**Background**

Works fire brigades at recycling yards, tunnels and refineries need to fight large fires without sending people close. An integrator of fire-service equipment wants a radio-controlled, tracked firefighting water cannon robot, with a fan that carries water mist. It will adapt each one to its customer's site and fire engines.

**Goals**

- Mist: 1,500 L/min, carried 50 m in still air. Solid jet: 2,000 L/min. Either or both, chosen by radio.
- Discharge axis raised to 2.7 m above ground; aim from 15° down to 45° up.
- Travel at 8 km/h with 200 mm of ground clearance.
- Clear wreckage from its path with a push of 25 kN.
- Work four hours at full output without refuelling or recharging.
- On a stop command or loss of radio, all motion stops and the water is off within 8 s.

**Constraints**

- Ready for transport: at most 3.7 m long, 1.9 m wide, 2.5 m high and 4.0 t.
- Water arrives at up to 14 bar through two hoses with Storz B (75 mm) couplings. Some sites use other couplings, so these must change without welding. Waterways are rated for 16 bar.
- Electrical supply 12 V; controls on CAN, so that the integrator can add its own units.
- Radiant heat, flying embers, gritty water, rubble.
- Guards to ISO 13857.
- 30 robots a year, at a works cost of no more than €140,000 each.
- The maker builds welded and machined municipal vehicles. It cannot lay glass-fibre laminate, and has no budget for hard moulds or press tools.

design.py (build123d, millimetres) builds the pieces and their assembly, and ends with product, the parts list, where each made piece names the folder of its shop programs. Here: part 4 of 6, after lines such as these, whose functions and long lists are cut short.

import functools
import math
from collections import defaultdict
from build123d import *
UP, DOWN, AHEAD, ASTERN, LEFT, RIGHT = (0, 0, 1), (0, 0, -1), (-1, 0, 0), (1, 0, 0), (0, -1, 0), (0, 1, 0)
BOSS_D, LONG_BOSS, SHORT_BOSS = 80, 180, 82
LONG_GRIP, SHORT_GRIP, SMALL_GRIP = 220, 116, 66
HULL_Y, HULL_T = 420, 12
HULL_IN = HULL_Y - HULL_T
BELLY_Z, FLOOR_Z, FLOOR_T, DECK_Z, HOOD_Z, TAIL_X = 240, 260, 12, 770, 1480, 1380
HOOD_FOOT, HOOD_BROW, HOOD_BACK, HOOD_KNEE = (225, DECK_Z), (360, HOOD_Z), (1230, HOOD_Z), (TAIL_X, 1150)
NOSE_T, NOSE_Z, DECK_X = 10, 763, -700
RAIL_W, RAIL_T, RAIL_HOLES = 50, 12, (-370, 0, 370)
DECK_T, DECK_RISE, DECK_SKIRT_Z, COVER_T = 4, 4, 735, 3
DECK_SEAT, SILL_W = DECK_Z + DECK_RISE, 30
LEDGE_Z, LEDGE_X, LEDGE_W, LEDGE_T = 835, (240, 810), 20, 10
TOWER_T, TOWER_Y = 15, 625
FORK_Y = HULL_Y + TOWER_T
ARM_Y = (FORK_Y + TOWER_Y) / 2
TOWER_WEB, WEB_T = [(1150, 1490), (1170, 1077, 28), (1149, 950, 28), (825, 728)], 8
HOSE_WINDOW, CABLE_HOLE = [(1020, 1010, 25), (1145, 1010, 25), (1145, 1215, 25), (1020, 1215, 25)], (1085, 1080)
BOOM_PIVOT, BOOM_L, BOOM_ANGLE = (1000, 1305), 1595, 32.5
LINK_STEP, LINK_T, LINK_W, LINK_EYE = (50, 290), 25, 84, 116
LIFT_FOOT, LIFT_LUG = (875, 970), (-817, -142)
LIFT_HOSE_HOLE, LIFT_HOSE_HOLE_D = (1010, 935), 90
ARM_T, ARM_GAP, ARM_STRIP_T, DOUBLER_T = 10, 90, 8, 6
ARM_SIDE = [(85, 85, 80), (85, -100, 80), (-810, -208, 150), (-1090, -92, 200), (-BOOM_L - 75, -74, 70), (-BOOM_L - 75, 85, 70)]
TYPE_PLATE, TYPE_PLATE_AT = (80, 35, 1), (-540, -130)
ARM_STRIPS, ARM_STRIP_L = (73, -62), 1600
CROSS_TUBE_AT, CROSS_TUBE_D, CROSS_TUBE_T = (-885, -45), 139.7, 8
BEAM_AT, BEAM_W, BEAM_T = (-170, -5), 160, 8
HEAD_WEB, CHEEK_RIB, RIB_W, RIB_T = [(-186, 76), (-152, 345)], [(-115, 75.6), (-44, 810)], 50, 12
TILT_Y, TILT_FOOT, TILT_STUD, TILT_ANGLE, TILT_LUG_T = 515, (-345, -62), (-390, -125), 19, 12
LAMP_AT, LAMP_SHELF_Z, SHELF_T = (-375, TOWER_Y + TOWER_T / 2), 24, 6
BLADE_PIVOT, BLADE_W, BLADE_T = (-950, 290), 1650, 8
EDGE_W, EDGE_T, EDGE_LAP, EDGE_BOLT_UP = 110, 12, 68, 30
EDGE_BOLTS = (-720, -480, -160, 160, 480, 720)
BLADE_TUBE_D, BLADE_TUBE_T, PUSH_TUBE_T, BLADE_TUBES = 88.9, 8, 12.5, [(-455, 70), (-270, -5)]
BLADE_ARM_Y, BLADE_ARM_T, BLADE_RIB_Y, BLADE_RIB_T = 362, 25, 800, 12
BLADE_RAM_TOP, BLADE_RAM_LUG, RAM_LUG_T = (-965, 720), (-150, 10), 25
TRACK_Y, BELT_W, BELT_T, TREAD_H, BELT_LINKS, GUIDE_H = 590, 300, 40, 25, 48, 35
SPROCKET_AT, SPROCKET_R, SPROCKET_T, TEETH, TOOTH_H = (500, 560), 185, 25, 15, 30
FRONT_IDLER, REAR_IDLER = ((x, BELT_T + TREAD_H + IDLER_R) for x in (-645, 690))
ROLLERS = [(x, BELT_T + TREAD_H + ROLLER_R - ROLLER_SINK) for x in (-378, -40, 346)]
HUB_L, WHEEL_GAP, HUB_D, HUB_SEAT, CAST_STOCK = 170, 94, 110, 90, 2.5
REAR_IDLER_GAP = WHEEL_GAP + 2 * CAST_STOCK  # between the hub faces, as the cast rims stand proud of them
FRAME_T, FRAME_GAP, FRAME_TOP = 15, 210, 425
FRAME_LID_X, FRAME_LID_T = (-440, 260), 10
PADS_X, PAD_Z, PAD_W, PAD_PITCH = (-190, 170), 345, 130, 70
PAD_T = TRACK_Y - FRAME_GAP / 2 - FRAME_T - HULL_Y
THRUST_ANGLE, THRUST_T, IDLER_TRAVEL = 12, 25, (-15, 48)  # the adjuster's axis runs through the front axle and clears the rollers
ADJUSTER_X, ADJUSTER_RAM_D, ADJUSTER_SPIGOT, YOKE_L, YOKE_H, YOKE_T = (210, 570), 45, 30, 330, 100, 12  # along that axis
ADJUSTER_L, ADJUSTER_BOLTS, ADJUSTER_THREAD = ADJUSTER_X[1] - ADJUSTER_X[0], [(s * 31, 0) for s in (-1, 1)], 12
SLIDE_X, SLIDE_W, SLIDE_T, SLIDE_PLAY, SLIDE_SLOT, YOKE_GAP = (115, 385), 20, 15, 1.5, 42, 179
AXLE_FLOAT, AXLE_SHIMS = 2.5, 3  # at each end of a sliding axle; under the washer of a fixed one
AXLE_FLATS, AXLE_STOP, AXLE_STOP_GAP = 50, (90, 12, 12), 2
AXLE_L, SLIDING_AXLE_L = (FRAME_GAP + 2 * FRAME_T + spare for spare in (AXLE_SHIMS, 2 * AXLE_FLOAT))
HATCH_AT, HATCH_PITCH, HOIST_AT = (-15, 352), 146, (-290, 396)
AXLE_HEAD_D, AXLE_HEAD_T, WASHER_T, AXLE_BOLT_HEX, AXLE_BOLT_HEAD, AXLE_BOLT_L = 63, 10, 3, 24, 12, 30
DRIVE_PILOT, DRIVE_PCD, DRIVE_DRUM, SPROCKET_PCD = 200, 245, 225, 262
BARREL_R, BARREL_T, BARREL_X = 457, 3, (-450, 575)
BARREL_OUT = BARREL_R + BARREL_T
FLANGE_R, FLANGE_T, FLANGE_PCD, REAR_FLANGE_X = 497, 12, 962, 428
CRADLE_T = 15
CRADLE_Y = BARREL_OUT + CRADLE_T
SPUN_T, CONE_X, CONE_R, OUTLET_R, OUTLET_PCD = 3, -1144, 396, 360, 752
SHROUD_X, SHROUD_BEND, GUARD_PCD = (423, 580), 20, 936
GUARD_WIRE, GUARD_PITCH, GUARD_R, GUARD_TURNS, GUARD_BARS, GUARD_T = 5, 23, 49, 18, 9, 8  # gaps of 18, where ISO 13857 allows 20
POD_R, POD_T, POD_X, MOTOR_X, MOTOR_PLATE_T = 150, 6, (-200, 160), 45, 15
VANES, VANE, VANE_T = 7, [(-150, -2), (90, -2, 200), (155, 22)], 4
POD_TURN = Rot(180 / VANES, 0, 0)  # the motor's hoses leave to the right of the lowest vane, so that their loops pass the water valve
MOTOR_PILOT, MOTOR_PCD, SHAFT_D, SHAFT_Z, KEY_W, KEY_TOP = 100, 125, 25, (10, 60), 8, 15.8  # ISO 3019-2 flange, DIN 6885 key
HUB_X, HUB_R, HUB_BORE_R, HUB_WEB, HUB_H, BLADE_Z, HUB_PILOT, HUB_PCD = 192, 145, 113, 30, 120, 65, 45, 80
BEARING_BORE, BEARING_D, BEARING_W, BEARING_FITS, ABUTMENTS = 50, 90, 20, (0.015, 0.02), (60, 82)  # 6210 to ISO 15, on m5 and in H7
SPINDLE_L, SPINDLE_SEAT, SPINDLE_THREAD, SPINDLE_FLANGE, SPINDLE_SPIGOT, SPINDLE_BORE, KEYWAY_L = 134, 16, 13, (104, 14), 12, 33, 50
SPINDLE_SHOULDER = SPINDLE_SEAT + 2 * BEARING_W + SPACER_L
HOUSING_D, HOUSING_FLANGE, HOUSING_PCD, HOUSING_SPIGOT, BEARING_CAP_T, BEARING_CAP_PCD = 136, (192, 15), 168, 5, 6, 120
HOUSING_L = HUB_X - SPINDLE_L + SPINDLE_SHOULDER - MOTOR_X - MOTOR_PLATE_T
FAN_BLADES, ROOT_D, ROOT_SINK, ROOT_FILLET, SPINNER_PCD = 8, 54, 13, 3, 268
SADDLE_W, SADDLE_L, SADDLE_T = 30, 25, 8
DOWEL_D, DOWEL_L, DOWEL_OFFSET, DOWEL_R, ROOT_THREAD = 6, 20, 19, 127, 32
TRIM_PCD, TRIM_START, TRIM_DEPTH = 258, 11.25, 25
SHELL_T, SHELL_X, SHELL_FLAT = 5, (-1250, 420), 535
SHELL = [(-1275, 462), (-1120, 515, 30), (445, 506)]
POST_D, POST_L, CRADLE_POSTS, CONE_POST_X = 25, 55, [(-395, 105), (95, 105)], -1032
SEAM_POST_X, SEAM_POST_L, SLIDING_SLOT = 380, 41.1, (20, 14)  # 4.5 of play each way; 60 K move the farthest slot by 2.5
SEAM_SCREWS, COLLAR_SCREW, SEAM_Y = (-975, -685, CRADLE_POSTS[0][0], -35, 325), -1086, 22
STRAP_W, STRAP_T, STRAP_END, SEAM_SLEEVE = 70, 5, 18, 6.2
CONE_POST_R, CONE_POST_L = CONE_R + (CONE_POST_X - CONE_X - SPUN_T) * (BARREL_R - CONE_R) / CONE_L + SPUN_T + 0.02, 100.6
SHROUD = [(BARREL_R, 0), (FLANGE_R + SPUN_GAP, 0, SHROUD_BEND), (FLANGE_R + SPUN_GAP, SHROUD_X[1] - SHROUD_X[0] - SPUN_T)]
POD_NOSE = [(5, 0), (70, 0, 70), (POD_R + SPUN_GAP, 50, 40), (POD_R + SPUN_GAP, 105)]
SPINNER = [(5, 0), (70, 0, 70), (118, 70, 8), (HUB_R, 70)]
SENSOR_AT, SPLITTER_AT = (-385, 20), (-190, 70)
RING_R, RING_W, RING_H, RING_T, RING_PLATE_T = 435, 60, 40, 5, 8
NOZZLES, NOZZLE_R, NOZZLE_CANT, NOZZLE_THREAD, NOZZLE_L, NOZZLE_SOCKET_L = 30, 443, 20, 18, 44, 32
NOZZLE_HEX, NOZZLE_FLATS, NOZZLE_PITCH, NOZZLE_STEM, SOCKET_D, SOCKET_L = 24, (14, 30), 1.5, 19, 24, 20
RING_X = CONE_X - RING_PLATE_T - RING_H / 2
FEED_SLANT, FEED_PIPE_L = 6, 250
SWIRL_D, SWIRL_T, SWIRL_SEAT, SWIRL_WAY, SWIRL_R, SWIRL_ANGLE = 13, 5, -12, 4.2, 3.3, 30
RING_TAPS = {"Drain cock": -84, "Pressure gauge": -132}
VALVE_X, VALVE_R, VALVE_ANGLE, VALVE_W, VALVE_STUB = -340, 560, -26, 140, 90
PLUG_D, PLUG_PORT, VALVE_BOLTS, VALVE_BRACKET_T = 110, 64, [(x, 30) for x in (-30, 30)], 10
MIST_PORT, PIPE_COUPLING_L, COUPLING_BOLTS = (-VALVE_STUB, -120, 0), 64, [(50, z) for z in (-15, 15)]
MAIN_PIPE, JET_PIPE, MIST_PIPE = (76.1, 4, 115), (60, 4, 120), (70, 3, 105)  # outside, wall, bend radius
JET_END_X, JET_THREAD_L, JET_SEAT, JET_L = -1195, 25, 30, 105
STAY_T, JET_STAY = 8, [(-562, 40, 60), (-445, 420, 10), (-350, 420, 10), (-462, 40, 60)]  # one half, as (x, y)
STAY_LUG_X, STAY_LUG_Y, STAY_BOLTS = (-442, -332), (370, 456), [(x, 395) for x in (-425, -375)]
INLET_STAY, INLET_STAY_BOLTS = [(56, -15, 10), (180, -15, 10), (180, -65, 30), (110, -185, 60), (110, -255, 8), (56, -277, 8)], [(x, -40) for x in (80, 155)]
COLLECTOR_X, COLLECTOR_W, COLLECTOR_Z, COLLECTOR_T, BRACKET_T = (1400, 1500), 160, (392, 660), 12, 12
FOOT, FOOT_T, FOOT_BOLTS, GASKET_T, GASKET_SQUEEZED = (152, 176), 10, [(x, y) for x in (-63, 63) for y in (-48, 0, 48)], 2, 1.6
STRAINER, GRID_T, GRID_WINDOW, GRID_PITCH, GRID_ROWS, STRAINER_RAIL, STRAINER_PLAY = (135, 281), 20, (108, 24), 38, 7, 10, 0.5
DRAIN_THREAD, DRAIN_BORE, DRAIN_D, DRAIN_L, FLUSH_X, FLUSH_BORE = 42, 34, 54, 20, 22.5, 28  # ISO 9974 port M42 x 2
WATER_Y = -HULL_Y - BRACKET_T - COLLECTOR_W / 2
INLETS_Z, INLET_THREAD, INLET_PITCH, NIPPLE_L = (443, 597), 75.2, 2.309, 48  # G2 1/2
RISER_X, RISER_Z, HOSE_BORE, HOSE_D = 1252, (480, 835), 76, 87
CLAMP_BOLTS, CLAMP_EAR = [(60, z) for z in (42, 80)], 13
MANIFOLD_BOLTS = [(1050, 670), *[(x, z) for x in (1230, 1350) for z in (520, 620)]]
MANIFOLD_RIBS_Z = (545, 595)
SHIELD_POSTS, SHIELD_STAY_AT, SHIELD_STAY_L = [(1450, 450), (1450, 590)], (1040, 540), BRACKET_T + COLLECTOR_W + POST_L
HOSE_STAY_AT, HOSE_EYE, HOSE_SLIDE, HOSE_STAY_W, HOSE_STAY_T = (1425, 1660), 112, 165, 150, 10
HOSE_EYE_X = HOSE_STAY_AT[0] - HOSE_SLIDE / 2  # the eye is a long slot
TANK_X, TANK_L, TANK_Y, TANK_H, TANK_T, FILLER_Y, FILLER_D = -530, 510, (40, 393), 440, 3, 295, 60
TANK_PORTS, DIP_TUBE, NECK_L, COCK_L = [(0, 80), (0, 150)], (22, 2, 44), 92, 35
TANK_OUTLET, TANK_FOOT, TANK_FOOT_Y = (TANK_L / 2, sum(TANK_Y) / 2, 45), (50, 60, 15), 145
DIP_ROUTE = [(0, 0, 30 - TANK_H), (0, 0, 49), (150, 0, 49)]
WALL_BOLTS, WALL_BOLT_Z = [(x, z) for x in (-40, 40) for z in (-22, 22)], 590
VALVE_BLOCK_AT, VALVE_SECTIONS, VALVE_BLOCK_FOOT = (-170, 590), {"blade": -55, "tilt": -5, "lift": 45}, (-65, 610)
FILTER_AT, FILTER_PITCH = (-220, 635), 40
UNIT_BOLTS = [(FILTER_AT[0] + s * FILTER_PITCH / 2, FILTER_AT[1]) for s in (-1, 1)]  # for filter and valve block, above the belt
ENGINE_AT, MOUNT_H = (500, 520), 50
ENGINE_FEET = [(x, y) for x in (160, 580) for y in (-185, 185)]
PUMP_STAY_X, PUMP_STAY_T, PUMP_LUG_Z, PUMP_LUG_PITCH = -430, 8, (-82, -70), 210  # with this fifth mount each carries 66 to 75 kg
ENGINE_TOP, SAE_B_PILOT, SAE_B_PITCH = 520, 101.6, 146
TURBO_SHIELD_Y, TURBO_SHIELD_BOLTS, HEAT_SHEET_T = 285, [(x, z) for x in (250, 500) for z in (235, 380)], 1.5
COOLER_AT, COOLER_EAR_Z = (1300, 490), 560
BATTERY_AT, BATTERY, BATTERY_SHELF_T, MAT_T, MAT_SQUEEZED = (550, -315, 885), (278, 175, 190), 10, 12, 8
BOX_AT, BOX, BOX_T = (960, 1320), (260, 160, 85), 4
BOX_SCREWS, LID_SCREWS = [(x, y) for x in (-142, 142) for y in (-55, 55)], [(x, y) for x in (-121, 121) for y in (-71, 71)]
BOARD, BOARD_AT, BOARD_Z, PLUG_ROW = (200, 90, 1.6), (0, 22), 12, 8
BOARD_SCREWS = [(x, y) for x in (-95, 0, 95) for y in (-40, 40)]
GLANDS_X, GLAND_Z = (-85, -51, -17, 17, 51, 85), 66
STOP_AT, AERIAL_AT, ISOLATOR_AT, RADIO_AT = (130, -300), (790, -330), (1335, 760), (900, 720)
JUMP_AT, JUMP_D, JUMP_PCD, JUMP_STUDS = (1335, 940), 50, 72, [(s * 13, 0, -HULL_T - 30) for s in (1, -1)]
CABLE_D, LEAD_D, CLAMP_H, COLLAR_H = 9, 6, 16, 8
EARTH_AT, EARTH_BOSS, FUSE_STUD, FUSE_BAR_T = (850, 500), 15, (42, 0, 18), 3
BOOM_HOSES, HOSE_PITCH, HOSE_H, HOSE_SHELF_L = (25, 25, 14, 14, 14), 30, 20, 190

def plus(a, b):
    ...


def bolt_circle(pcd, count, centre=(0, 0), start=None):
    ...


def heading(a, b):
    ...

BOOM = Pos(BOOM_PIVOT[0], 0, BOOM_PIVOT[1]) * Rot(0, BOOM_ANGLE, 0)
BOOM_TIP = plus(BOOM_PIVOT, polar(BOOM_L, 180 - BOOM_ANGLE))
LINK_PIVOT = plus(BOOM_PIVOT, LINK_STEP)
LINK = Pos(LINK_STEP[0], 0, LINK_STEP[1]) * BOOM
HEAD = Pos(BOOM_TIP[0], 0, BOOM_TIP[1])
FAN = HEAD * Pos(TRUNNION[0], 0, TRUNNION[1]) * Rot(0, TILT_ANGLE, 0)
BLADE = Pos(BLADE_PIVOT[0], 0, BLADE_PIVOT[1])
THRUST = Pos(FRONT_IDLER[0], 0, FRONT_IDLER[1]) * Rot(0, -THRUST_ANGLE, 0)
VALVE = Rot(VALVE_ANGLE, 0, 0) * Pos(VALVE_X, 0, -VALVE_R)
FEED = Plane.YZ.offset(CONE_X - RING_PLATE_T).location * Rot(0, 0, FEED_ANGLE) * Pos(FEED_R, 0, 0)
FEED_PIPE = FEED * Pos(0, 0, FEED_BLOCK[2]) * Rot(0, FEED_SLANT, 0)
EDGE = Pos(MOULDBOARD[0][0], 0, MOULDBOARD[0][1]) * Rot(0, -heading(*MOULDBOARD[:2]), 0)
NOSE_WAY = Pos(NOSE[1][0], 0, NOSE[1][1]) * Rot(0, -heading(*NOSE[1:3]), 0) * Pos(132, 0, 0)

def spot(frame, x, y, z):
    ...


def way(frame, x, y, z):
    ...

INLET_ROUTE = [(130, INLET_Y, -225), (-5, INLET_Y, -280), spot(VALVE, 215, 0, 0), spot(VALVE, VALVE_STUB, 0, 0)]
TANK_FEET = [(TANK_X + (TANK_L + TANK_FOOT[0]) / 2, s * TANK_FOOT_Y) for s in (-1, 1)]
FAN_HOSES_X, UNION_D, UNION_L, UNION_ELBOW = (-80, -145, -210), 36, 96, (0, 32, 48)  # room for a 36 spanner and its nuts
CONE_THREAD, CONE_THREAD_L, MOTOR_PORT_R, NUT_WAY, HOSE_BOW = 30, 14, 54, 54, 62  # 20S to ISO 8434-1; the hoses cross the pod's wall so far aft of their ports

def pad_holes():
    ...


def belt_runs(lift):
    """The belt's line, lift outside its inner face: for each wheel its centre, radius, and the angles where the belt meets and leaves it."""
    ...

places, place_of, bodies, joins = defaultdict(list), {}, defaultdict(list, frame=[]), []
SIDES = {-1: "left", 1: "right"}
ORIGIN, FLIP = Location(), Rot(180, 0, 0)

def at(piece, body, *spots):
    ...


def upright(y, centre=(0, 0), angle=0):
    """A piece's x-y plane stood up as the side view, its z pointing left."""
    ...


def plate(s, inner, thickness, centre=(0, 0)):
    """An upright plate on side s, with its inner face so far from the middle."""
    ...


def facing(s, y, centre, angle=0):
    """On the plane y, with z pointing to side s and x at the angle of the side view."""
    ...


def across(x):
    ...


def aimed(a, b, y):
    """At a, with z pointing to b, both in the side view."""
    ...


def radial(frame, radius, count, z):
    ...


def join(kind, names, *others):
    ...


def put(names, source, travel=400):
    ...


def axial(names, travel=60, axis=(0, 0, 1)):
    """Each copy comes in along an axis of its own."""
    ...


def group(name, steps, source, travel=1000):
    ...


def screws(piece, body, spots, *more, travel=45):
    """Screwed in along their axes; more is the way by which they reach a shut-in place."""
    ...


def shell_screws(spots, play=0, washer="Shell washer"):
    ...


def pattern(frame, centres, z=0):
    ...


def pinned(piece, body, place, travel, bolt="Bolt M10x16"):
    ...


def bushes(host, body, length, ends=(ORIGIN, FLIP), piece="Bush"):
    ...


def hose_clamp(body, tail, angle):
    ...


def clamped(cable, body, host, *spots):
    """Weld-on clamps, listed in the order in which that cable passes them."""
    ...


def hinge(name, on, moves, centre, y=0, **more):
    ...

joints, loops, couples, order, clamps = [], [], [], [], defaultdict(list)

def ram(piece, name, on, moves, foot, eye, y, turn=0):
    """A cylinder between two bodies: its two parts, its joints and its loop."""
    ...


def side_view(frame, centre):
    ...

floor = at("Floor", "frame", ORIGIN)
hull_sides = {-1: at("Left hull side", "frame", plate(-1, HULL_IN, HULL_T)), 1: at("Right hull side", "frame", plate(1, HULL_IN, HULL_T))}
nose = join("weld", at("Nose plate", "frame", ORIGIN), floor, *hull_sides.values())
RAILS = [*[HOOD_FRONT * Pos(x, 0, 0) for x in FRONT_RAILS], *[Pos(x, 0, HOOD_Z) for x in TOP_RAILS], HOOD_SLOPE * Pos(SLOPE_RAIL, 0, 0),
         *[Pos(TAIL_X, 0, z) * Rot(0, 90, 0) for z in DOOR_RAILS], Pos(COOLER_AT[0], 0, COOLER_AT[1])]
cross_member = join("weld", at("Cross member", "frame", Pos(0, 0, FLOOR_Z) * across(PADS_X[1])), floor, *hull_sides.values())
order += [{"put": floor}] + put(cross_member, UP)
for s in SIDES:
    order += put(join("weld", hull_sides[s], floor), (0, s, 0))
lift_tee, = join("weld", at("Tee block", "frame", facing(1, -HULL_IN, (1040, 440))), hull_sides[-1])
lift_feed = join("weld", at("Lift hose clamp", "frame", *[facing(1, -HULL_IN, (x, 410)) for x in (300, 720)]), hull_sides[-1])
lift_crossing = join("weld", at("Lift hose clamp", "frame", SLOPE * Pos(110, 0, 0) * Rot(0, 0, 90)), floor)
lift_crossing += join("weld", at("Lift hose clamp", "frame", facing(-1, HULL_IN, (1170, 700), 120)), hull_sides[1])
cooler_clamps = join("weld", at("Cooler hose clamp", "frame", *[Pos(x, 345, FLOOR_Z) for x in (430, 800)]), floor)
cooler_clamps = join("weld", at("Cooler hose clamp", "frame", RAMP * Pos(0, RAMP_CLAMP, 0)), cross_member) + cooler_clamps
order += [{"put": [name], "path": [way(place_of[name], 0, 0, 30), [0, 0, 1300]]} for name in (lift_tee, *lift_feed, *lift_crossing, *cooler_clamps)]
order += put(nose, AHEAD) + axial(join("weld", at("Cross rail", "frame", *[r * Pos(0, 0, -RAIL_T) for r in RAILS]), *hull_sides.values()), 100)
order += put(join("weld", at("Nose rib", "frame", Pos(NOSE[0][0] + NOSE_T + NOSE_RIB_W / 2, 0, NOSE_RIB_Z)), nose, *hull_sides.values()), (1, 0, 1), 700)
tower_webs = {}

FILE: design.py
COOLER_LUGS = {s: Pos(0, s * RAIL_HOLES[2], COOLER_AT[1] + COOLER_EAR_Z) * across(COOLER_AT[0] - RAIL_T) for s in SIDES}
for s in SIDES:
    out = (0, s, 0)
    order += put(join("weld", at("Deck rail", "frame", Pos((DECK_X + HOOD_FOOT[0]) / 2, s * (HULL_IN - RAIL_W / 2), DECK_SEAT - RAIL_T)), hull_sides[s]), UP, 50)
    order += put(join("weld", at("Cooler lug", "frame", COOLER_LUGS[s]), hull_sides[s]), (0, -s, 0), 50)
    order += put(join("weld", at("Ledge", "frame", Pos(sum(LEDGE_X) / 2, s * (HULL_Y + LEDGE_W / 2), LEDGE_Z)), hull_sides[s]), out)
    order += put(join("weld", at("Nose ear", "frame", plate(s, SHORT_GRIP / 2 - RAM_LUG_T, RAM_LUG_T)), nose), AHEAD)
    order += put(join("weld", at("Blade lug", "frame", plate(s, HULL_Y - SHORT_GRIP, HULL_T, BLADE_PIVOT)), nose), AHEAD)
    inner = join("weld", at("Inner tower", "frame", plate(s, HULL_Y, TOWER_T)), hull_sides[s])
    tower_webs[s] = join("weld", at("Tower web", "frame", Pos(0, s * ARM_Y, 0)), inner)
    order += put(inner, out) + put(tower_webs[s], out) + put(join("weld", at("Outer tower", "frame", plate(s, TOWER_Y, TOWER_T)), tower_webs[s]), out)
order += put(join("weld", at("Battery shelf", "frame", Pos(BATTERY_AT) * Pos(0, 0, -BATTERY_SHELF_T)), hull_sides[-1]), RIGHT, 50)
order += axial(join("weld", at("Shield stay", "frame", upright(-HULL_Y, SHIELD_STAY_AT)), hull_sides[-1]))
order += axial(join("weld", at("Earth stud", "frame", facing(1, -HULL_IN, EARTH_AT)), hull_sides[-1]))
order += put(join("weld", at("Hose stay", "frame", Pos(0, WATER_Y, 0)), tower_webs[-1]), ASTERN)
for name, spots in {"power": [((977, 1020), 90), ((1100, 830), 0)], "radio": [((943, 1000), 90)], "engine": [((909, 1000), 90)],
                    "battery": [((900, 610), 0), ((1120, 610), 0)], "aerial": [((790, 1080), 90)],
                    "valves": [((875, 1000), 90), ((720, 830), 0), ((420, 800), 10), ((150, 725), 10)]}.items():
    order += clamped(name, "frame", hull_sides[-1], *[facing(1, -HULL_IN, *where) for where in spots])
order += axial(join("weld", at("Hose block", "frame", facing(-1, HULL_IN, (620, 790), 200)), hull_sides[1]))
fuel_clamp = join("weld", at("Fuel hose clamp", "frame", RAILS[0] * Pos(-RAIL_W / 2, -115, -11) * Rot(0, -90, 0)), ["Cross rail-1"])
order += axial(fuel_clamp)
order += clamped("boom", "frame", ["Inner tower-1"], upright(-FORK_Y, (1115, 1290), 90))
order += axial(at("Stay grommet", "frame", Pos(HOSE_EYE_X, WATER_Y, HOSE_STAY_AT[1])) + at("Nose grommet", "frame", NOSE_WAY) + at("Edge trim", "frame", upright(HULL_IN))
               + at("Tower grommet", "frame", *[facing(-s, s * HULL_IN, LIFT_HOSE_HOLE) for s in SIDES]))

# Each track unit is welded up aside over spacers at its axles, its hubs packed with grease, and bolted to the hull.
drive_units, belts = {}, {}
for s, side in SIDES.items():
    out, y = (0, s, 0), s * TRACK_Y
    seat = facing(s, s * HULL_Y, SPROCKET_AT)
    clocked = belt_runs(0)[0][2]
    drive_units[s] = at("Drive motor", "frame", seat) + at("Drive hub", f"{side} sprocket", facing(s, s * HULL_Y, SPROCKET_AT, clocked))
    sprocket = at("Sprocket", f"{side} sprocket", facing(s, y - s * SPROCKET_T / 2, SPROCKET_AT, clocked))
    belts[s] = at("Belt", "frame", upright(y))  # it runs round with the sprocket and drives the machine along
    joints.append(hinge(f"{side} track", "frame", f"{side} sprocket", SPROCKET_AT, y))
    order += put(drive_units[s], out) + screws("Bolt M16x35", "frame", pattern(seat * FLIP, bolt_circle(DRIVE_PCD, 8), HULL_T), (0, -250 * s, 0), (200, 0, 0), (0, 0, 1200))
    order += put(sprocket, out) + screws("Bolt M12x45", f"{side} sprocket", pattern(place_of[sprocket[0]], bolt_circle(SPROCKET_PCD, 9), SPROCKET_T))

    inner = at("Track plate", "frame", plate(s, HULL_Y + PAD_T, FRAME_T))
    outer = at("Track plate", "frame", plate(s, TRACK_Y + FRAME_GAP / 2, FRAME_T))
    pads = join("weld", at("Track pad", "frame", *[plate(s, HULL_Y, PAD_T, (x, PAD_Z)) for x in PADS_X]), inner)
    thrust, yoke, forward = Pos(0, y, 0) * THRUST, f"{side} yoke", way(THRUST, *AHEAD)
    steps = [{"put": inner}] + put(pads, (0, -s, 0)) + put(join("weld", at("Abutment", "frame", thrust * across(ADJUSTER_X[1])), inner, outer), out) + put(outer, out)
    for k, host in ((-s, inner), (s, outer)):
        rails = [thrust * plate(k, FRAME_GAP / 2 - SLIDE_T, SLIDE_T, (sum(SLIDE_X) / 2, n * ((YOKE_H + SLIDE_W) / 2 + SLIDE_PLAY))) for n in (-1, 1)]
        steps += put(join("weld", at("Slide rail", "frame", *rails), host), forward)
    steps += put(join("weld", at("Track lid", "frame", Pos(sum(FRAME_LID_X) / 2, y, FRAME_TOP - FRAME_LID_T - 5)), inner, outer), UP)
    wheels = {"front idler": FRONT_IDLER, "rear idler": REAR_IDLER, **{f"roller {k}": c for k, c in enumerate(ROLLERS, 1)}}
    lift = (AXLE_FLATS + AXLE_STOP[1]) / 2 + AXLE_STOP_GAP
    stops = [THRUST * Pos(sum(IDLER_TRAVEL) / 2, 0, lift) if (x, z) == FRONT_IDLER else Pos(x, 0, z + lift) for x, z in wheels.values()]
    steps += axial(join("weld", at("Axle stop", "frame", *[p * facing(-s, s * (HULL_Y + PAD_T), (0, 0)) for p in stops]), inner))
    adjuster = at("Adjuster", "frame", thrust * across(ADJUSTER_X[0])) + at("Adjuster ram", yoke, thrust * across(ADJUSTER_X[0]))
    bridge = at("Yoke bridge", yoke, thrust * across(ADJUSTER_X[0] - THRUST_T))
    legs = join("weld", at("Yoke leg", yoke, *[thrust * plate(k, YOKE_GAP / 2, YOKE_T) for k in SIDES]), bridge)
    steps += put(adjuster, forward, 750) + group(yoke, [{"put": bridge}] + put(legs[:1], LEFT) + put(legs[1:], RIGHT), forward, 450)
    steps += screws("Bolt M8x35", "frame", pattern(place_of[adjuster[0]], ADJUSTER_BOLTS, ADJUSTER_L + THRUST_T), (150, 0, 0), (0, 0, -300))
    steps += screws("Bolt M8x35", yoke, pattern(place_of[bridge[0]] * FLIP, ADJUSTER_BOLTS), travel=300)
    joints.append({"name": f"{side} recoil", "type": "slide", "on": "frame", "moves": yoke, "at": spot(thrust, 0, 0, 0), "axis": way(THRUST, *ASTERN),
                   "range": list(IDLER_TRAVEL), "holds_by": adjuster})
    for wheel, centre in wheels.items():
        body, middle = f"{side} {wheel}", upright(y, centre)
        if centre == FRONT_IDLER:
            hub, treads = at("Idler hub", body, middle), at("Idler wheel", body, middle)
            collar = at("Idler collar", body, middle * Pos(0, 0, (HUB_L - WHEEL_GAP) / 4))
            built = [{"put": hub}] + axial(join("press", treads, hub), 120) + axial(join("press", collar, hub), 80) + bushes(hub[0], body, HUB_L)
            built += axial(at("Idler seal", body, *[middle * end * Pos(0, 0, HUB_L / 2) for end in (ORIGIN, FLIP)]), 20)
        else:
            core, tread, gap = ("Wheel hub", "Roller", WHEEL_GAP) if centre in ROLLERS else ("Rear idler hub", "Idler wheel", REAR_IDLER_GAP)
            hub = at(core, body, middle)
            treads = at(tread, body, *[middle * end * Pos(0, 0, gap / 2 + (HUB_L - WHEEL_GAP) / 4) for end in (ORIGIN, FLIP)])
            built = [{"put": hub}] + axial(join("press", treads, hub)) + bushes(hub[0], body, HUB_L, piece="Wheel bush")
            built += axial(at("Face seal", "frame", *[middle * end * Pos(0, 0, -FRAME_GAP / 2) for end in (ORIGIN, FLIP)]), axis=(0, 0, -1))
        steps += group(body, built, DOWN, 350)
        if centre == FRONT_IDLER:
            carrier, head = yoke, facing(s, y - s * SLIDING_AXLE_L / 2, centre, THRUST_ANGLE)
            end = head * Pos(0, 0, SLIDING_AXLE_L)
            steps += put(at("Sliding axle", carrier, head), (0, -s, 0))
        else:
            carrier, head = "frame", facing(s, s * (HULL_Y + PAD_T), centre)
            end = head * Pos(0, 0, AXLE_L)
            steps += put(at("Axle", carrier, head), (0, -s, 0)) + axial(at("Axle shims", carrier, end * Pos(0, 0, -AXLE_SHIMS)))
        steps += axial(at("Washer 16", carrier, end)) + screws("Axle bolt", carrier, [end * Pos(0, 0, WASHER_T)])
        steps += axial(at("Grease nipple", carrier, end * Pos(0, 0, WASHER_T + AXLE_BOLT_HEAD)), 20)
        joints.append(hinge(body, carrier, body, centre, y))
        couples.append({"follows": body, "drive": f"{side} track", "between": [treads[0], sprocket[0]], "belt": belts[s][0]})
    hatch = facing(s, s * (TRACK_Y + FRAME_GAP / 2 + FRAME_T), HATCH_AT)
    steps += axial(at("Hatch", "frame", hatch)) + screws("Screw M8x16", "frame", pattern(hatch, bolt_circle(HATCH_PITCH, 2, start=0), COVER_T))
    steps += screws("Bolt M12x20", "frame", [facing(s, s * (TRACK_Y + FRAME_GAP / 2 + FRAME_T), HOIST_AT)])  # keeps the thread for the hoist's eye clean
    order += group(f"{side} track frame", steps, DOWN, 450)
    order += screws("Bolt M16x35", "frame", [p for x in PADS_X for p in pattern(facing(-s, s * HULL_IN, (x, PAD_Z)), pad_holes())], (0, -100 * s, 0), (-100, 0, 700))
    order += [{"put": belts[s], "in_place": "wound"}]  # endless, and levered over the wheels with the idler let back

# Rear manifold
COLLECTOR = Pos(sum(COLLECTOR_X) / 2, WATER_Y, COLLECTOR_Z[0])
RISER_TOP = Pos(RISER_X, WATER_Y, RISER_Z[1])
SHIELD_Y = WATER_Y - COLLECTOR_W / 2 - POST_L
INLETS = [Pos(0, WATER_Y, z) * across(COLLECTOR_X[1]) for z in INLETS_Z]
collector = at("Collector", "frame", COLLECTOR)
riser = join("weld", at("Riser", "frame", Pos(RISER_X, WATER_Y, RISER_Z[0])), collector)
MOUTH = COLLECTOR * FLIP * Pos(0, 0, COLLECTOR_T)
FLUSH = MOUTH * Pos(FLUSH_X, 0, GASKET_SQUEEZED + FOOT_T)
GRID_X = -(GRID_T + COVER_T) / 2 - 2
SCREEN = COLLECTOR * Pos(0, 0, STRAINER[1] / 2 - COLLECTOR_T - GASKET_SQUEEZED) * across(GRID_X)
rails = [(x, s * ((COLLECTOR_W - STRAINER_RAIL) / 2 - COLLECTOR_T)) for s in SIDES
         for x in (GRID_X - STRAINER_RAIL / 2, GRID_X + GRID_T + COVER_T + STRAINER_PLAY + STRAINER_RAIL / 2)]
steps = [{"put": collector}] + put(join("weld", at("Strainer rail", "frame", *pattern(COLLECTOR, rails)), collector), UP)
steps += axial(join("weld", at("Collector flange", "frame", COLLECTOR * FLIP) + at("Collector cap", "frame", COLLECTOR * Pos(0, 0, COLLECTOR_Z[1] - COLLECTOR_Z[0])), collector))
grid, foot = at("Strainer grid", "frame", SCREEN), at("Collector foot", "frame", MOUTH * Pos(0, 0, GASKET_SQUEEZED))
steps += group("strainer", [{"put": grid}] + axial(join("weld", at("Strainer", "frame", SCREEN * Pos(0, 0, GRID_T)), grid)), DOWN, 300)
steps += axial(at("Collector gasket", "frame", MOUTH))
steps += group("foot", [{"put": foot}] + axial(join("weld", at("Flush socket", "frame", FLUSH), foot)) + axial(at("Screw plug", "frame", FLUSH * Pos(0, 0, DRAIN_L))), DOWN, 60)
steps += screws("Bolt M10x25", "frame", pattern(MOUTH, FOOT_BOLTS, GASKET_SQUEEZED + FOOT_T))
steps += put(riser, AHEAD) + axial(join("weld", at("Hose tail", "frame", RISER_TOP), riser))
steps += put(join("weld", at("Riser gusset", "frame", upright(WATER_Y)), riser, collector), LEFT, 150)
steps += axial(join("weld", at("Inlet nipple", "frame", *INLETS), collector))
steps += axial(join("weld", at("Post", "frame", *[upright(SHIELD_Y + POST_L, c) for c in SHIELD_POSTS]), collector))
bracket = join("weld", at("Manifold bracket", "frame", upright(-HULL_Y)), collector)
ribs = join("weld", at("Manifold rib", "frame", *[Pos(0, -HULL_Y - BRACKET_T, z) * FLIP for z in MANIFOLD_RIBS_Z]), bracket, collector)
steps += group("manifold bracket", [{"put": bracket}] + put(ribs, LEFT, 100), RIGHT, 400)
steps += axial(at("Coupling", "frame", *[p * Pos(0, 0, NIPPLE_L - 28) for p in INLETS]))
steps += hose_clamp("frame", "Hose tail-1", 90)
order += group("manifold", steps, LEFT, 400) + screws("Bolt M12x25", "frame", [facing(1, -HULL_IN, c) for c in MANIFOLD_BOLTS])

# Controls, power unit and tanks
CONTROLS = facing(1, -HULL_IN, BOX_AT, 180)

BOARD_PLACE = CONTROLS * Pos(*BOARD_AT, BOARD_Z)
GLANDS = {name: CONTROLS * Pos(x, -BOX[1] / 2, GLAND_Z) * Rot(90, 0, 0) for name, x in zip(("stop", "boom", "power", "radio", "engine", "valves"), GLANDS_X)}
steps = [{"put": at("Control box", "frame", CONTROLS)}] + axial(at("Controller board", "frame", BOARD_PLACE), 100)
steps += screws("Screw M3x8", "frame", pattern(BOARD_PLACE, BOARD_SCREWS, BOARD[2]))
glands = {name: at("Lead gland" if name == "stop" else "Gland", "frame", place)[0] for name, place in GLANDS.items()}
steps += axial(glands.values())
order += group("controls", steps, RIGHT, 200) + screws("Screw M6x12", "frame", pattern(CONTROLS, BOX_SCREWS, BOX_T))
wall_gland, = at("Gland", "frame", facing(1, -HULL_IN, CABLE_HOLE))
order += axial([wall_gland])
RADIO = facing(1, -HULL_IN, RADIO_AT, 180)
order += axial(at("Radio", "frame", RADIO), 50) + screws("Screw M6x12", "frame", pattern(RADIO, [(-85, 0), (85, 0)], BOX_T), (0, 150, 0), (0, 0, 900))
order += axial(at("Isolator", "frame", facing(1, -HULL_IN, ISOLATOR_AT))) + axial(at("Panel nut", "frame", upright(-HULL_Y, ISOLATOR_AT)))
JUMP = upright(-HULL_Y, JUMP_AT)
order += axial(at("Jump socket", "frame", JUMP), 100) + screws("Screw M6x16", "frame", pattern(JUMP, bolt_circle(JUMP_PCD, 4), BOX_T))
ENGINE = Pos(ENGINE_AT[0], 0, ENGINE_AT[1])
FEET = pattern(Pos(ENGINE_AT[0], 0, FLOOR_Z), ENGINE_FEET)
order += [{"put": at("Engine mount", "frame", foot), "path": [[0, 0, 60], [0, -foot.position.Y, 0], [0, 0, 1300]]} for foot in FEET]
steps = [{"put": at("Engine", "frame", ENGINE)}] + put(at("Turbo shield", "frame", ENGINE), RIGHT, 100)
steps += screws("Bolt M8x12", "frame", [ENGINE * facing(1, TURBO_SHIELD_Y + HEAT_SHEET_T, c) for c in TURBO_SHIELD_BOLTS])
order += [{"group": "engine", "steps": steps}, {"put": ["@engine"], "path": [[0, 0, 60], [-60, 0, 0], [0, 0, 1300]]}]
for foot, aside in zip(FEET, ((100, -92), (100, 140), (0, -92), (0, 92))):
    order += screws("Bolt M12x25", "frame", [foot * Pos(0, 0, MOUNT_H + 12)], (0, 0, 180), (*aside, 0), (-20, 0, 1100))
PUMP_STAY = Pos(ENGINE_AT[0] + PUMP_STAY_X, 0, FLOOR_Z + MOUNT_H)
order += axial(at("Engine mount", "frame", PUMP_STAY * Pos(0, 0, -MOUNT_H)), 600) + axial(at("Pump stay", "frame", PUMP_STAY), 600)
order += screws("Bolt M12x20", "frame", [PUMP_STAY * Pos(0, 0, PUMP_STAY_T)], travel=600)
order += [{"put": at("Pump stack", "frame", ENGINE), "path": [[-400, 0, 0], [0, 0, 500]]}]
order += screws("Bolt M12x35", "frame", pattern(ENGINE * Rot(0, -90, 0), bolt_circle(SAE_B_PITCH, 2), 15), (0, 0, 1100))
order += screws("Bolt M10x20", "frame", pattern(ENGINE, bolt_circle(PUMP_LUG_PITCH, 2, (PUMP_STAY_X, 0)), PUMP_LUG_Z[1]), travel=400)
for s, side in SIDES.items():
    tank = Pos(TANK_X, 0, FLOOR_Z) * Rot(0, 0, 90 - 90 * s)
    top = tank * Pos(0, 0, TANK_H)
    trough = at("Tank trough", "frame", Pos(TANK_X, (s - 1) * TANK_OUTLET[1], FLOOR_Z))
    outlet, foot = place_of[trough[0]] * Pos(TANK_OUTLET) * Rot(0, 90, 0), Pos(*TANK_FEET[s > 0], FLOOR_Z)
    ends = join("weld", at("Tank end", "frame", tank * upright(TANK_Y[0] + TANK_T), tank * upright(TANK_Y[1])), trough)
    lid = join("weld", at("Tank lid", "frame", top), trough, ends)
    steps = [{"put": trough}] + axial(ends[:1]) + axial(ends[1:], axis=(0, 0, -1)) + put(lid, UP)
    steps += put(join("weld", at("Tank pad", "frame", plate(s, TANK_Y[1], HULL_IN - TANK_Y[1], (TANK_X, WALL_BOLT_Z))), ends[1:]), (0, s, 0))
    for dip in join("weld", at("Dip tube", "frame", *[Pos(p.position) for p in pattern(top, TANK_PORTS)]), lid):
        steps += put([dip], UP, 450) + axial(join("crimp", at("Tank cock", "frame", place_of[dip] * Pos(DIP_ROUTE[-1]) * Rot(0, 90, 0)), [dip]))  # a nut and cutting ring
    steps += put(join("weld", at("Filler neck", "frame", top * Pos(0, FILLER_Y, TANK_T)), lid), UP)
    steps += put(join("weld", at("Tank socket", "frame", outlet) + at("Tank foot", "frame", foot), trough), ASTERN)
    order += [{"group": f"{side} tank", "steps": steps}, {"put": [f"@{side} tank"], "path": [[0, -55 * s, 0], [100, 0, 0], [0, 0, 700]]}]
    order += screws("Bolt M10x25", "frame", pattern(facing(s, s * HULL_Y, (TANK_X, WALL_BOLT_Z)), WALL_BOLTS) + [foot * Pos(0, 0, TANK_FOOT[2])])
    order += axial(at("Suction cock", "frame", outlet * Pos(0, 0, DRAIN_L)), 30)  # feeds the pumps on the right, drains the fuel on the left
for s, piece, centre in ((-1, "Valve block", VALVE_BLOCK_AT), (1, "Oil filter", FILTER_AT)):
    order += axial(at(piece, "frame", facing(-s, s * HULL_IN, centre)), 100) + screws("Bolt M10x25", "frame", [facing(s, s * HULL_Y, c) for c in UNIT_BOLTS])
order += screws("Bolt M10x25", "frame", [facing(1, 12 - HULL_IN, VALVE_BLOCK_FOOT)], (60, 100, 0), (0, 0, 400))
order += put(at("Cooler", "frame", RAILS[-1]), ASTERN)
order += screws("Bolt M8x16", "frame", pattern(RAILS[-1], [(0, y) for y in RAIL_HOLES[::2]], 6) + [p * Pos(0, 0, RAIL_T + 6) for p in COOLER_LUGS.values()])

# Blade
board = at("Mouldboard", "blade", BLADE)
arms = join("weld", at("Blade arm", "blade", *[BLADE * plate(s, BLADE_ARM_Y - BLADE_ARM_T / 2, BLADE_ARM_T) for s in SIDES]), board)
levers = join("weld", at("Blade lever", "blade", *[BLADE * plate(s, SHORT_GRIP / 2 - RAM_LUG_T, RAM_LUG_T) for s in SIDES]), board)
ends = join("weld", at("Blade end", "blade", *[BLADE * plate(s, BLADE_RIB_Y, BLADE_RIB_T) for s in SIDES]), board)
steps = [{"put": board}] + put(levers, (1, 0, -0.1), 300)
steps += put(join("weld", at("Push tube", "blade", BLADE * upright(0, BLADE_TUBES[1], -90)), arms, levers), LEFT, 1300) + put(arms, (1, 0, -0.1), 300)
steps += put(join("weld", at("Blade tube", "blade", BLADE * upright(0, BLADE_TUBES[0], -90)), arms, levers, ends), LEFT, 1700) + put(ends, (1, 0, -0.1), 300)
bosses = [join("weld", at("Short boss", "blade", BLADE * upright(s * BLADE_ARM_Y)), [arm])[0] for s, arm in zip(SIDES, arms)]
steps += axial(bosses, 100) + [step for b in bosses for step in bushes(b, "blade", SHORT_BOSS)]
steps += axial(at("Cutting edge", "blade", BLADE * EDGE * Pos(EDGE_LAP - EDGE_W / 2, 0, BLADE_T)))
steps += screws("Bolt M12x20", "blade", pattern(BLADE * EDGE * FLIP, [(EDGE_BOLT_UP, y) for y in EDGE_BOLTS]))
order += group("blade", steps, AHEAD, 300)
joints.append(hinge("blade", "frame", "blade", BLADE_PIVOT, range=[-26.5, 6]))
for s in SIDES:
    order += pinned("Short pin", "frame", facing(s, s * HULL_Y, BLADE_PIVOT, 45), 130)
BLADE_RAM_EYE = plus(BLADE_PIVOT, BLADE_RAM_LUG)
blade_ram = ram("Blade cylinder", "blade cylinder", "frame", "blade", BLADE_RAM_TOP, BLADE_RAM_EYE, 0, 180)
order += put(blade_ram, (-0.7, 0, 0.7), 300)
order += pinned("Short pin", "frame", upright(-SHORT_GRIP / 2, BLADE_RAM_TOP, 10), 130) + pinned("Short pin", "blade", upright(-SHORT_GRIP / 2, BLADE_RAM_EYE, 150), 130)

# Boom, levelling links and lift cylinders
cross_tube = at("Cross tube", "boom", BOOM * upright(0, CROSS_TUBE_AT, -90))
ARM_IN = ARM_Y - ARM_GAP / 2 - ARM_T
BOOM_BLOCKS = [BOOM * Pos(x, ARM_Y, ARM_SIDE[0][1]) for x in (-520, -780)]
HOSE_SHELF = BOOM * Pos(-1310, ARM_IN - HOSE_SHELF_L / 2, 0)  # under the intake's sweep when the boom is down
steps, bosses = [{"put": cross_tube}], []
for s, side in SIDES.items():
    out = (0, s, 0)
    inner = join("weld", at("Arm side", "boom", BOOM * plate(s, ARM_IN, ARM_T)), cross_tube)
    outer = at("Arm side", "boom", BOOM * plate(s, ARM_Y + ARM_GAP / 2, ARM_T))
    strips = join("weld", at("Arm strip", "boom", *[BOOM * Pos(-BOOM_L / 2, s * ARM_Y, z) for z in ARM_STRIPS]), inner, outer)
    bosses += join("weld", at("Long boss", "boom", *[BOOM * facing(s, s * ARM_Y, (x, 0)) for x in (0, -BOOM_L)]), inner, outer)
    built = [{"put": inner}] + put(strips, out) + put(outer, out) + put(bosses[-2:], out)
    built += put(join("weld", at("Arm doubler", "boom", BOOM * plate(s, ARM_Y + ARM_GAP / 2 + ARM_T, DOUBLER_T)), outer), out)
    if s > 0:
        built += axial(join("weld", at("Hose block", "boom", *BOOM_BLOCKS), inner, outer))
        shelf = join("weld", at("Hose shelf", "boom", HOSE_SHELF * Pos(0, 0, -WEB_T)), inner)
        built += axial(shelf) + axial(join("weld", at("Hose block", "boom", HOSE_SHELF * Rot(0, 0, 15)), shelf))
    else:
        built += clamped("boom", "boom", inner, *[BOOM * facing(1, -ARM_IN, *where) for where in (((-400, 55), 15), ((-820, 55), 0), ((-1200, 30), -10))])
    steps += group(f"{side} arm", built, out, 300)
order += group("boom", steps + [step for b in bosses for step in bushes(b, "boom", LONG_BOSS)], way(BOOM, -1, 0, 0), 400)
order += axial(join("glue", at("Type plate", "boom", BOOM * upright(-ARM_IN - SHORT_GRIP, TYPE_PLATE_AT)), ["Arm doubler-1"]))
joints += [hinge("boom", "frame", "boom", BOOM_PIVOT, range=[-47, 1]), hinge("level", "boom", "head", BOOM_TIP)]
lift_rams = {}
for s, side in SIDES.items():
    order += pinned("Long pin", "frame", facing(s, s * (TOWER_Y + TOWER_T), BOOM_PIVOT, -90), 240)
    lift_rams[s] = ram("Lift cylinder", f"{side} lift", "frame", "boom", LIFT_FOOT, side_view(BOOM, LIFT_LUG), s * ARM_Y)
    order += put(lift_rams[s], (-1, 0, -0.1), 250) + pinned("Long pin", "frame", facing(s, s * (TOWER_Y + TOWER_T), LIFT_FOOT, -90), 240)
    order += pinned("Short pin", "boom", BOOM * facing(s, s * (ARM_IN + SHORT_GRIP), LIFT_LUG, 20), 130, "Bolt M10x20")
    link = at("Link", f"{side} link", LINK * plate(s, ARM_Y - LINK_T / 2, LINK_T))
    bosses = join("weld", at("Long boss", f"{side} link", *[LINK * upright(s * ARM_Y, (x, 0)) for x in (0, -BOOM_L)]), link)
    order += group(f"{side} link", [{"put": link}] + axial(bosses, 150) + [step for b in bosses for step in bushes(b, f"{side} link", LONG_BOSS)], UP, 400)
    order += pinned("Long pin", "frame", facing(s, s * (TOWER_Y + TOWER_T), LINK_PIVOT, -90), 240)
    joints.append(hinge(f"{side} link", "frame", f"{side} link", LINK_PIVOT, s * ARM_Y))
    loops.append({"between": [f"{side} link", "head"], "at": spot(LINK, -BOOM_L, s * ARM_Y, 0), "axis": [0, 1, 0]})

# Head
beam = at("Head beam", "head", HEAD * upright(0, BEAM_AT))
SHELVES = {s: HEAD * Pos(0, s * LAMP_AT[1], LAMP_SHELF_Z) for s in SIDES}
steps = [{"put": beam}]
for s in SIDES:
    out = (0, s, 0)
    inner = join("weld", at("Inner cheek", "head", HEAD * plate(s, HULL_Y, TOWER_T)), beam)
    cheek = join("weld", at("Cheek", "head", HEAD * plate(s, TOWER_Y, TOWER_T)), beam)
    web = HEAD * aimed(*HEAD_WEB, s * ARM_Y) * Pos(0, 0, math.dist(*HEAD_WEB) / 2 + 1) * Rot(0, 90, 0)
    rib = HEAD * facing(-s, s * TOWER_Y, CHEEK_RIB[0], heading(*CHEEK_RIB)) * Rot(90, 0, 0)
    lugs = [HEAD * Pos(0, s * TILT_Y, 0) * plate(k, SMALL_GRIP / 2 - TILT_LUG_T, TILT_LUG_T, TILT_FOOT) for k in SIDES]
    steps += put(inner, out) + put(join("weld", at("Tilt lug", "head", *lugs), beam), AHEAD) + put(cheek, out)
    steps += put(join("weld", at("Head web", "head", web), inner, cheek), UP) + put(join("weld", at("Cheek rib", "head", rib), cheek, inner, beam), UP)
    steps += put(join("weld", at("Lamp shelf", "head", SHELVES[s]), cheek, beam), AHEAD)
BEAM_TOP = HEAD * Pos(BEAM_AT[0], 0, BEAM_AT[1] + BEAM_W / 2)
HEAD_BLOCK, TEE = BEAM_TOP * Pos(0, 130, 0) * Rot(0, 0, 90), BEAM_TOP * Pos(-45, -35, 0)
BEAM_FACE = HEAD * Pos(BEAM_AT[0] - BEAM_W / 2, 0, 0) * Rot(0, 0, -90) * upright(0)
tilt_tee, = at("Tee block", "head", TEE)
steps += axial(join("weld", at("Hose block", "head", HEAD_BLOCK) + [tilt_tee], beam)) + clamped("boom", "head", beam, BEAM_TOP * Pos(30, CLAMP_H - ARM_IN, -BEAM_W) * FLIP)
steps += clamped("fan", "head", beam, *pattern(BEAM_FACE, [(280, 10), (-280, 10)]))
steps += clamped("fan", "head", ["Head web-2"], place_of["Head web-2"] * Pos(-90, CRADLE_Y + CLAMP_H - ARM_Y, 0) * FLIP)
steps += clamped("work lamp", "head", beam, *pattern(BEAM_FACE, [(280, -30), (0, -30), (-280, -30)]))
steps += clamped("work lamp", "head", ["Lamp shelf-2"], SHELVES[1] * Pos(-345, -18, 0) * FLIP)
order += group("head", steps, AHEAD, 400)
for s in SIDES:
    for centre, angle in (((0, 0), -90), (LINK_STEP, 90)):
        order += pinned("Long pin", "head", HEAD * facing(s, s * (TOWER_Y + TOWER_T), centre, angle), 240)

# The fan is built on a bench: barrel weldment, motor and impeller, pipes, outlet, intake.
FORE, AFT = way(FAN, -1, 0, 0), way(FAN, 1, 0, 0)
POD = FAN * POD_TURN
pod = at("Pod", "fan", POD)
MOTOR = POD * across(MOTOR_X)
vanes = join("weld", at("Vane", "fan", *[POD * Rot(360 * k / VANES, 0, 0) * Pos(0, 0, POD_R) for k in range(VANES)]), pod)
barrel = join("weld", at("Barrel", "fan", FAN), vanes)
front_flange = join("weld", at("Front flange", "fan", FAN * across(BARREL_X[0])), barrel)
rear_flange = join("weld", at("Rear flange", "fan", FAN * across(REAR_FLANGE_X)), barrel)
steps = [{"put": pod}] + put(join("weld", at("Motor plate", "fan", MOTOR), pod), AFT) + axial(vanes) + put(barrel, AFT, 1000)
unions = join("weld", at("Bulkhead union", "fan", *[POD * Pos(x, 0, -BARREL_R + 20) * FLIP for x in FAN_HOSES_X]), barrel)
steps += put(front_flange, FORE) + put(rear_flange, AFT) + axial(unions, 120)
steps += axial(join("weld", at("Seam post", "fan", FAN * Pos(SEAM_POST_X, 0, BARREL_OUT - 0.04)), barrel))
bosses = []
for s in SIDES:
    cradle = join("weld", at("Cradle", "fan", FAN * plate(s, BARREL_OUT, CRADLE_T)), front_flange, rear_flange)
    bosses += join("weld", at("Short boss", "fan", FAN * facing(s, s * (BARREL_OUT + 1 + SHORT_BOSS / 2), (0, 0))), cradle)
    studs = join("weld", at("Tilt stud", "fan", FAN * facing(s, s * CRADLE_Y, TILT_STUD)), cradle)
    posts = join("weld", at("Post", "fan", *[FAN * facing(s, s * CRADLE_Y, c) for c in CRADLE_POSTS]), cradle)
    steps += put(cradle, (0, s, 0)) + axial(bosses[-1:] + studs + posts)
for cable, centre, angle in (("fan", (-62, -10), 90), ("water valve", (-305, -90), 90), ("right pod", (-330, 88), 0)):
    steps += clamped(cable, "fan", ["Cradle-2"], FAN * facing(1, CRADLE_Y, centre, angle))
for cable, x, angles in (("water valve", -270, (-135, -167)), ("left pod", -70, (-55, -5, 55))):
    steps += clamped(cable, "fan", barrel, *[FAN * Rot(angle, 0, 0) * Pos(x, 0, BARREL_OUT - 0.06) * Rot(0, 0, 90) for angle in angles])
steps += clamped("left pod", "fan", ["Cradle-1"], FAN * upright(-CRADLE_Y, (-330, 88)))
VALVE_FOOT = FAN * VALVE * upright(VALVE_W / 2 + VALVE_BRACKET_T)
steps += axial(join("weld", at("Valve bracket", "fan", VALVE_FOOT), barrel, front_flange), axis=(0, -1, 0))
STAY = FAN * Pos(0, 0, JET_PIPE[0] / 2)
steps += put(join("weld", at("Stay lug", "fan", *[STAY * Pos(0, 0, -FLANGE_T / 2) * turn for turn in (FLIP, ORIGIN)]), barrel), FORE, 150)
steps += [step for b in bosses for step in bushes(b, "fan", SHORT_BOSS, [ORIGIN])]
fan_motor = at("Fan motor", "fan", MOTOR) + at("Fan shaft", "impeller", FAN * across(MOTOR_X))
motor_elbows = at("Hose elbow", "fan", *[POD * Pos(x, 0, -MOTOR_PORT_R) * FLIP for x in FAN_HOSES_X])
union_elbows = at("Hose elbow", "fan", *[place_of[union] * FLIP * Pos(0, 0, UNION_L / 2) for union in unions])
steps += put(fan_motor, FORE, 800) + screws("Bolt M10x30", "fan", pattern(MOTOR * FLIP, bolt_circle(MOTOR_PCD, 4), 16))
steps += [{"put": step["put"], "path": [[20 * v for v in step["from"]], way(FAN, -500, 0, 0)]} for step in axial(motor_elbows + union_elbows)]
SPINDLE, HOUSING = FAN * across(HUB_X - SPINDLE_L), MOTOR * Pos(0, 0, MOTOR_PLATE_T)
spindle = at("Spindle", "impeller", SPINDLE)
bearings = [join("press", at("Bearing inner ring", "impeller", seat), spindle) + at("Bearing outer ring", "fan", seat)
            for seat in (SPINDLE * Pos(0, 0, z) for z in (SPINDLE_SHOULDER - BEARING_W, SPINDLE_SEAT))]
built = [{"put": spindle}] + put(at("Bearing cap", "fan", HOUSING * Pos(0, 0, HOUSING_L)), FORE, 150) + put(bearings[0], FORE, 150)
built += put(at("Bearing spacer", "impeller", SPINDLE * Pos(0, 0, SPINDLE_SEAT + BEARING_W)), FORE, 150) + put(bearings[1], FORE, 150)
built += screws("Lock nut", "impeller", [SPINDLE * Pos(0, 0, SPINDLE_SEAT) * FLIP])
steps += put(at("Bearing housing", "fan", HOUSING), AFT, 600) + screws("Bolt M10x30", "fan", pattern(HOUSING, bolt_circle(HOUSING_PCD, 6), HOUSING_FLANGE[1]), travel=600)
steps += group("spindle", built, AFT, 600) + screws("Screw M6x16", "fan", pattern(HOUSING, bolt_circle(BEARING_CAP_PCD, 6), HOUSING_L + BEARING_CAP_T))
NOSE_CAP = POD * across(POD_X[0] + 24 - POD_NOSE[-1][1])
steps += put(at("Pod nose", "fan", NOSE_CAP), FORE) + screws("Screw M6x12", "fan", radial(NOSE_CAP, POD_NOSE[-1][0] + 2, 4, POD_NOSE[-1][1] - 12))
IMPELLER = FAN * across(HUB_X)
ROOTS = [FAN * Pos(HUB_X + BLADE_Z, 0, 0) * Rot(360 * k / FAN_BLADES, 0, 0) for k in range(FAN_BLADES)]
# Blades are weighed, and paired across the hub within 5 g. The rotor is then balanced to G6.3 (550 g mm) by its eight trim screws,
# which are changed for others from 10 to 25 long or left out: that corrects up to 5500 g mm.
hub = at("Impeller hub", "impeller", IMPELLER)
built = [{"put": hub}] + axial(join("press", at("Dowel", "impeller", *[p * Pos(DOWEL_OFFSET, 0, DOWEL_R) for p in ROOTS]), hub)) + axial(at("Fan blade", "impeller", *ROOTS))
built += axial(at("Saddle", "impeller", *[IMPELLER * Pos(0, 0, BLADE_Z - SADDLE_L / 2) * Rot(0, 0, 360 * k / FAN_BLADES) for k in range(FAN_BLADES)]), 100)
built += screws("Bolt M12x55", "impeller", [p * Pos(0, 0, HUB_BORE_R - SADDLE_T) * FLIP for p in ROOTS], way(FAN, 200, 0, 0), travel=58)
built += screws("Trim screw", "impeller", pattern(IMPELLER, bolt_circle(TRIM_PCD, FAN_BLADES, start=TRIM_START), HUB_H - 5))
steps += group("impeller", built, AFT, 500) + axial(at("Washer 10", "impeller", *pattern(IMPELLER, bolt_circle(HUB_PCD, 6), HUB_WEB)))
steps += screws("Bolt M10x45", "impeller", pattern(IMPELLER, bolt_circle(HUB_PCD, 6), HUB_WEB + WASHER_T))
steps += put(at("Spinner", "impeller", IMPELLER * Pos(0, 0, HUB_H + SPINNER[-1][1]) * FLIP), AFT)
steps += screws("Screw M6x12", "impeller", pattern(IMPELLER, bolt_circle(SPINNER_PCD, 4, start=22.5), HUB_H + 2))
water_valve = at("Water valve", "fan", FAN * VALVE) + at("Valve plug", "valve plug", FAN * VALVE)
INLET_TAIL = FAN * Plane(INLET_ROUTE[0], x_dir=(0, 1, 0), z_dir=Vector(INLET_ROUTE[0]) - Vector(INLET_ROUTE[1])).location
steps += axial(water_valve, 100, (0, 0, -1)) + screws("Bolt M10x20", "fan", [p * FLIP for p in pattern(VALVE_FOOT, VALVE_BOLTS)])
steps += [{"put": join("weld", at("Jet pipe", "fan", FAN), water_valve[:1]), "path": [way(FAN * VALVE, 0, 0, 30), way(FAN, -400, 0, 0)]}]
# Each stay is bolted down first, then welded to its pipe.
steps += [{"put": join("weld", at("Jet stay", "fan", STAY), ["Jet pipe-1"]), "path": [way(FAN, 0, 0, 10), way(FAN, -900, 0, 0)]}]
steps += screws("Bolt M10x20", "fan", pattern(STAY, [(x, s * y) for x, y in STAY_BOLTS for s in SIDES], STAY_T), way(FAN, -300, 0, 0), travel=30)
inlet = join("weld", at("Inlet pipe", "fan", FAN), water_valve[:1])
steps += put(inlet, way(FAN * VALVE, 0, 0, -1), 200) + axial(join("weld", at("Hose tail", "fan", INLET_TAIL), inlet))
steps += hose_clamp("fan", "Hose tail-2", -90)
steps += [{"put": join("weld", at("Inlet stay", "fan", FAN * upright(-CRADLE_Y)), inlet), "path": [way(FAN, 0, 0, 100), way(FAN, 0, -300, 0)]}]
steps += screws("Bolt M10x20", "fan", pattern(FAN * upright(-CRADLE_Y), INLET_STAY_BOLTS, STAY_T))
OUTLET = FAN * across(CONE_X)
ring_plate = at("Ring plate", "fan", OUTLET * Pos(0, 0, -RING_PLATE_T))
cone = at("Cone", "fan", FAN * across(CONE_X + SPUN_T))

posts = join("weld", at("Cone post", "fan", *[FAN * facing(s, s * CONE_POST_R, (CONE_POST_X, 0)) for s in SIDES], FAN * Pos(CONE_POST_X, 0, CONE_POST_R)), cone)
RING = FAN * across(RING_X)
JETS = [RING * FLIP * Rot(0, 0, 360 * (k + 0.5) / NOZZLES) * Pos(-NOZZLE_R, 0, RING_H / 2) * Rot(0, NOZZLE_CANT, 0) for k in range(NOZZLES)]
TAPS = {piece: RING * Rot(0, 0, angle) * Pos(RING_R, 0, RING_H / 2) for piece, angle in RING_TAPS.items()}
lower = join("weld", at("Lower nozzle ring", "fan", RING), ring_plate)
upper = join("weld", at("Upper nozzle ring", "fan", RING), ring_plate, lower)
feed_block = join("weld", at("Feed block", "fan", FAN * FEED), lower)
feed_pipe = join("weld", at("Feed pipe", "fan", FAN * FEED_PIPE), feed_block)
seats = [join("weld", at("Nozzle socket", "fan", p), upper if (RING.inverse() * p).position.Y > 0 else lower)[0] for p in JETS]
built = [{"put": lower}] + axial(upper, 60, RIGHT) + axial(seats + join("weld", at("Tap socket", "fan", *TAPS.values()), lower) + feed_block) + put(ring_plate, AFT)
built += put(feed_pipe, AFT) + screws("Stud union", "fan", [p * Pos(0, 0, SOCKET_L) for p in TAPS.values()])
built += group("cone", [{"put": cone}] + axial(posts), AFT, 1000) + screws("Bolt M8x12", "fan", pattern(OUTLET, bolt_circle(OUTLET_PCD, 8, start=0), SPUN_T))
for k, seat in enumerate((p * Pos(0, 0, NOZZLE_SOCKET_L) for p in JETS), 1):
    nozzle = at("Nozzle", "fan", seat)
    disc = join("press", at("Swirl disc", "fan", seat * Pos(0, 0, SWIRL_SEAT - SWIRL_T)), nozzle)
    built += group(f"nozzle {k}", [{"put": nozzle}] + axial(disc, 20, DOWN), way(seat, *UP), 40)
mist_pipe = at("Mist pipe", "fan", FAN)
couplings = join("clamp", at("Pipe coupling", "fan", FAN * VALVE * Pos(MIST_PORT) * Rot(0, 90, 0)), water_valve[:1], mist_pipe)
couplings += join("clamp", at("Pipe coupling", "fan", FAN * FEED_PIPE * Pos(0, 0, FEED_PIPE_L) * Rot(0, 0, 15)), feed_pipe, mist_pipe)
steps += put(couplings[:1], FORE, 150) + group("outlet", built + axial(couplings[1:], 100) + put(mist_pipe, way(FAN * FEED_PIPE, *UP), 40), FORE, 1000)
for place in pattern(FAN * across(BARREL_X[0]) * FLIP, bolt_circle(FLANGE_PCD, 8, start=0), SPUN_T):
    steps += screws("Bolt M8x12", "fan", [place])
steps += screws("Bolt M8x25", "fan", [place_of[coupling] * upright(-CLAMP_EAR, c) for coupling in couplings for c in COUPLING_BOLTS], travel=30)
# Gauge and cock are pushed in as they are to face; only their unions' nuts turn.
for (piece, place), union in zip(TAPS.items(), ("Stud union-1", "Stud union-2")):
    steps += [{"put": join("crimp", at(piece, "fan", place), [union]), "path": [way(place, 0, 0, 20), way(place, 150, 0, 30)]}]  # a nut and cutting ring
steps += axial(at("Jet nozzle", "fan", FAN * across(JET_END_X + JET_SEAT) * FLIP))
INTAKE = FAN * across(SHROUD_X[1])
shroud = at("Intake shroud", "fan", INTAKE * FLIP * Pos(0, 0, SPUN_T))
nuts = join("press", at("Clinch nut", "fan", *pattern(place_of[shroud[0]], bolt_circle(GUARD_PCD, 6))), shroud)
steps += group("intake", [{"put": shroud}] + axial(nuts), AFT, 300)
steps += screws("Screw M6x12", "fan", radial(FAN * across(REAR_FLANGE_X), SHROUD[-1][0] + SPUN_T, 6, FLANGE_T / 2))
spider = at("Guard spider", "fan", INTAKE)
steps += group("guard", [{"put": spider}] + axial(join("weld", at("Guard wire", "fan", INTAKE * Pos(0, 0, GUARD_T + GUARD_WIRE / 2)), spider)), AFT, 100)
steps += screws("Screw M6x16", "fan", pattern(INTAKE, bolt_circle(GUARD_PCD, 6), GUARD_T))
for piece, centre in (("Inclinometer", SENSOR_AT), ("Splitter", SPLITTER_AT)):
    seat = FAN * facing(1, CRADLE_Y, centre)
    steps += axial(at(piece, "fan", seat)) + screws("Screw M6x12", "fan", pattern(seat, [(0, -38), (0, 38)], BOX_T))
# The straps lie with their edges against the inside of the halves. With the fan in the head, the left half comes off first, then the straps,
# then the right half: each half is eased out by 15, and drawn forward off the nozzle ring while its rear is lifted over the trunnion.
STRAP_Z = math.sqrt((SHELL[1][1] - SHELL_T) ** 2 - (STRAP_W / 2) ** 2)
CROWN, CHIN = (FAN * turn * Pos(SHELL[1][0], 0, STRAP_Z) * Rot(0, -heading(*SHELL[1:]), 0) * Pos(-SHELL[1][0], 0, 0) for turn in (ORIGIN, FLIP))
straps = at("Seam strap", "fan", CROWN) + at("Collar strap", "fan", *[p * Pos(COLLAR_SCREW, 0, 0) for p in (CROWN, CHIN)])
seam_screws = {s: shell_screws(pattern(CROWN, [(x, s * SEAM_Y) for x in (COLLAR_SCREW, *SEAM_SCREWS)]) + pattern(CHIN, [(COLLAR_SCREW, -s * SEAM_Y)]), SEAM_SLEEVE, "Seam washer")
               for s in SIDES}
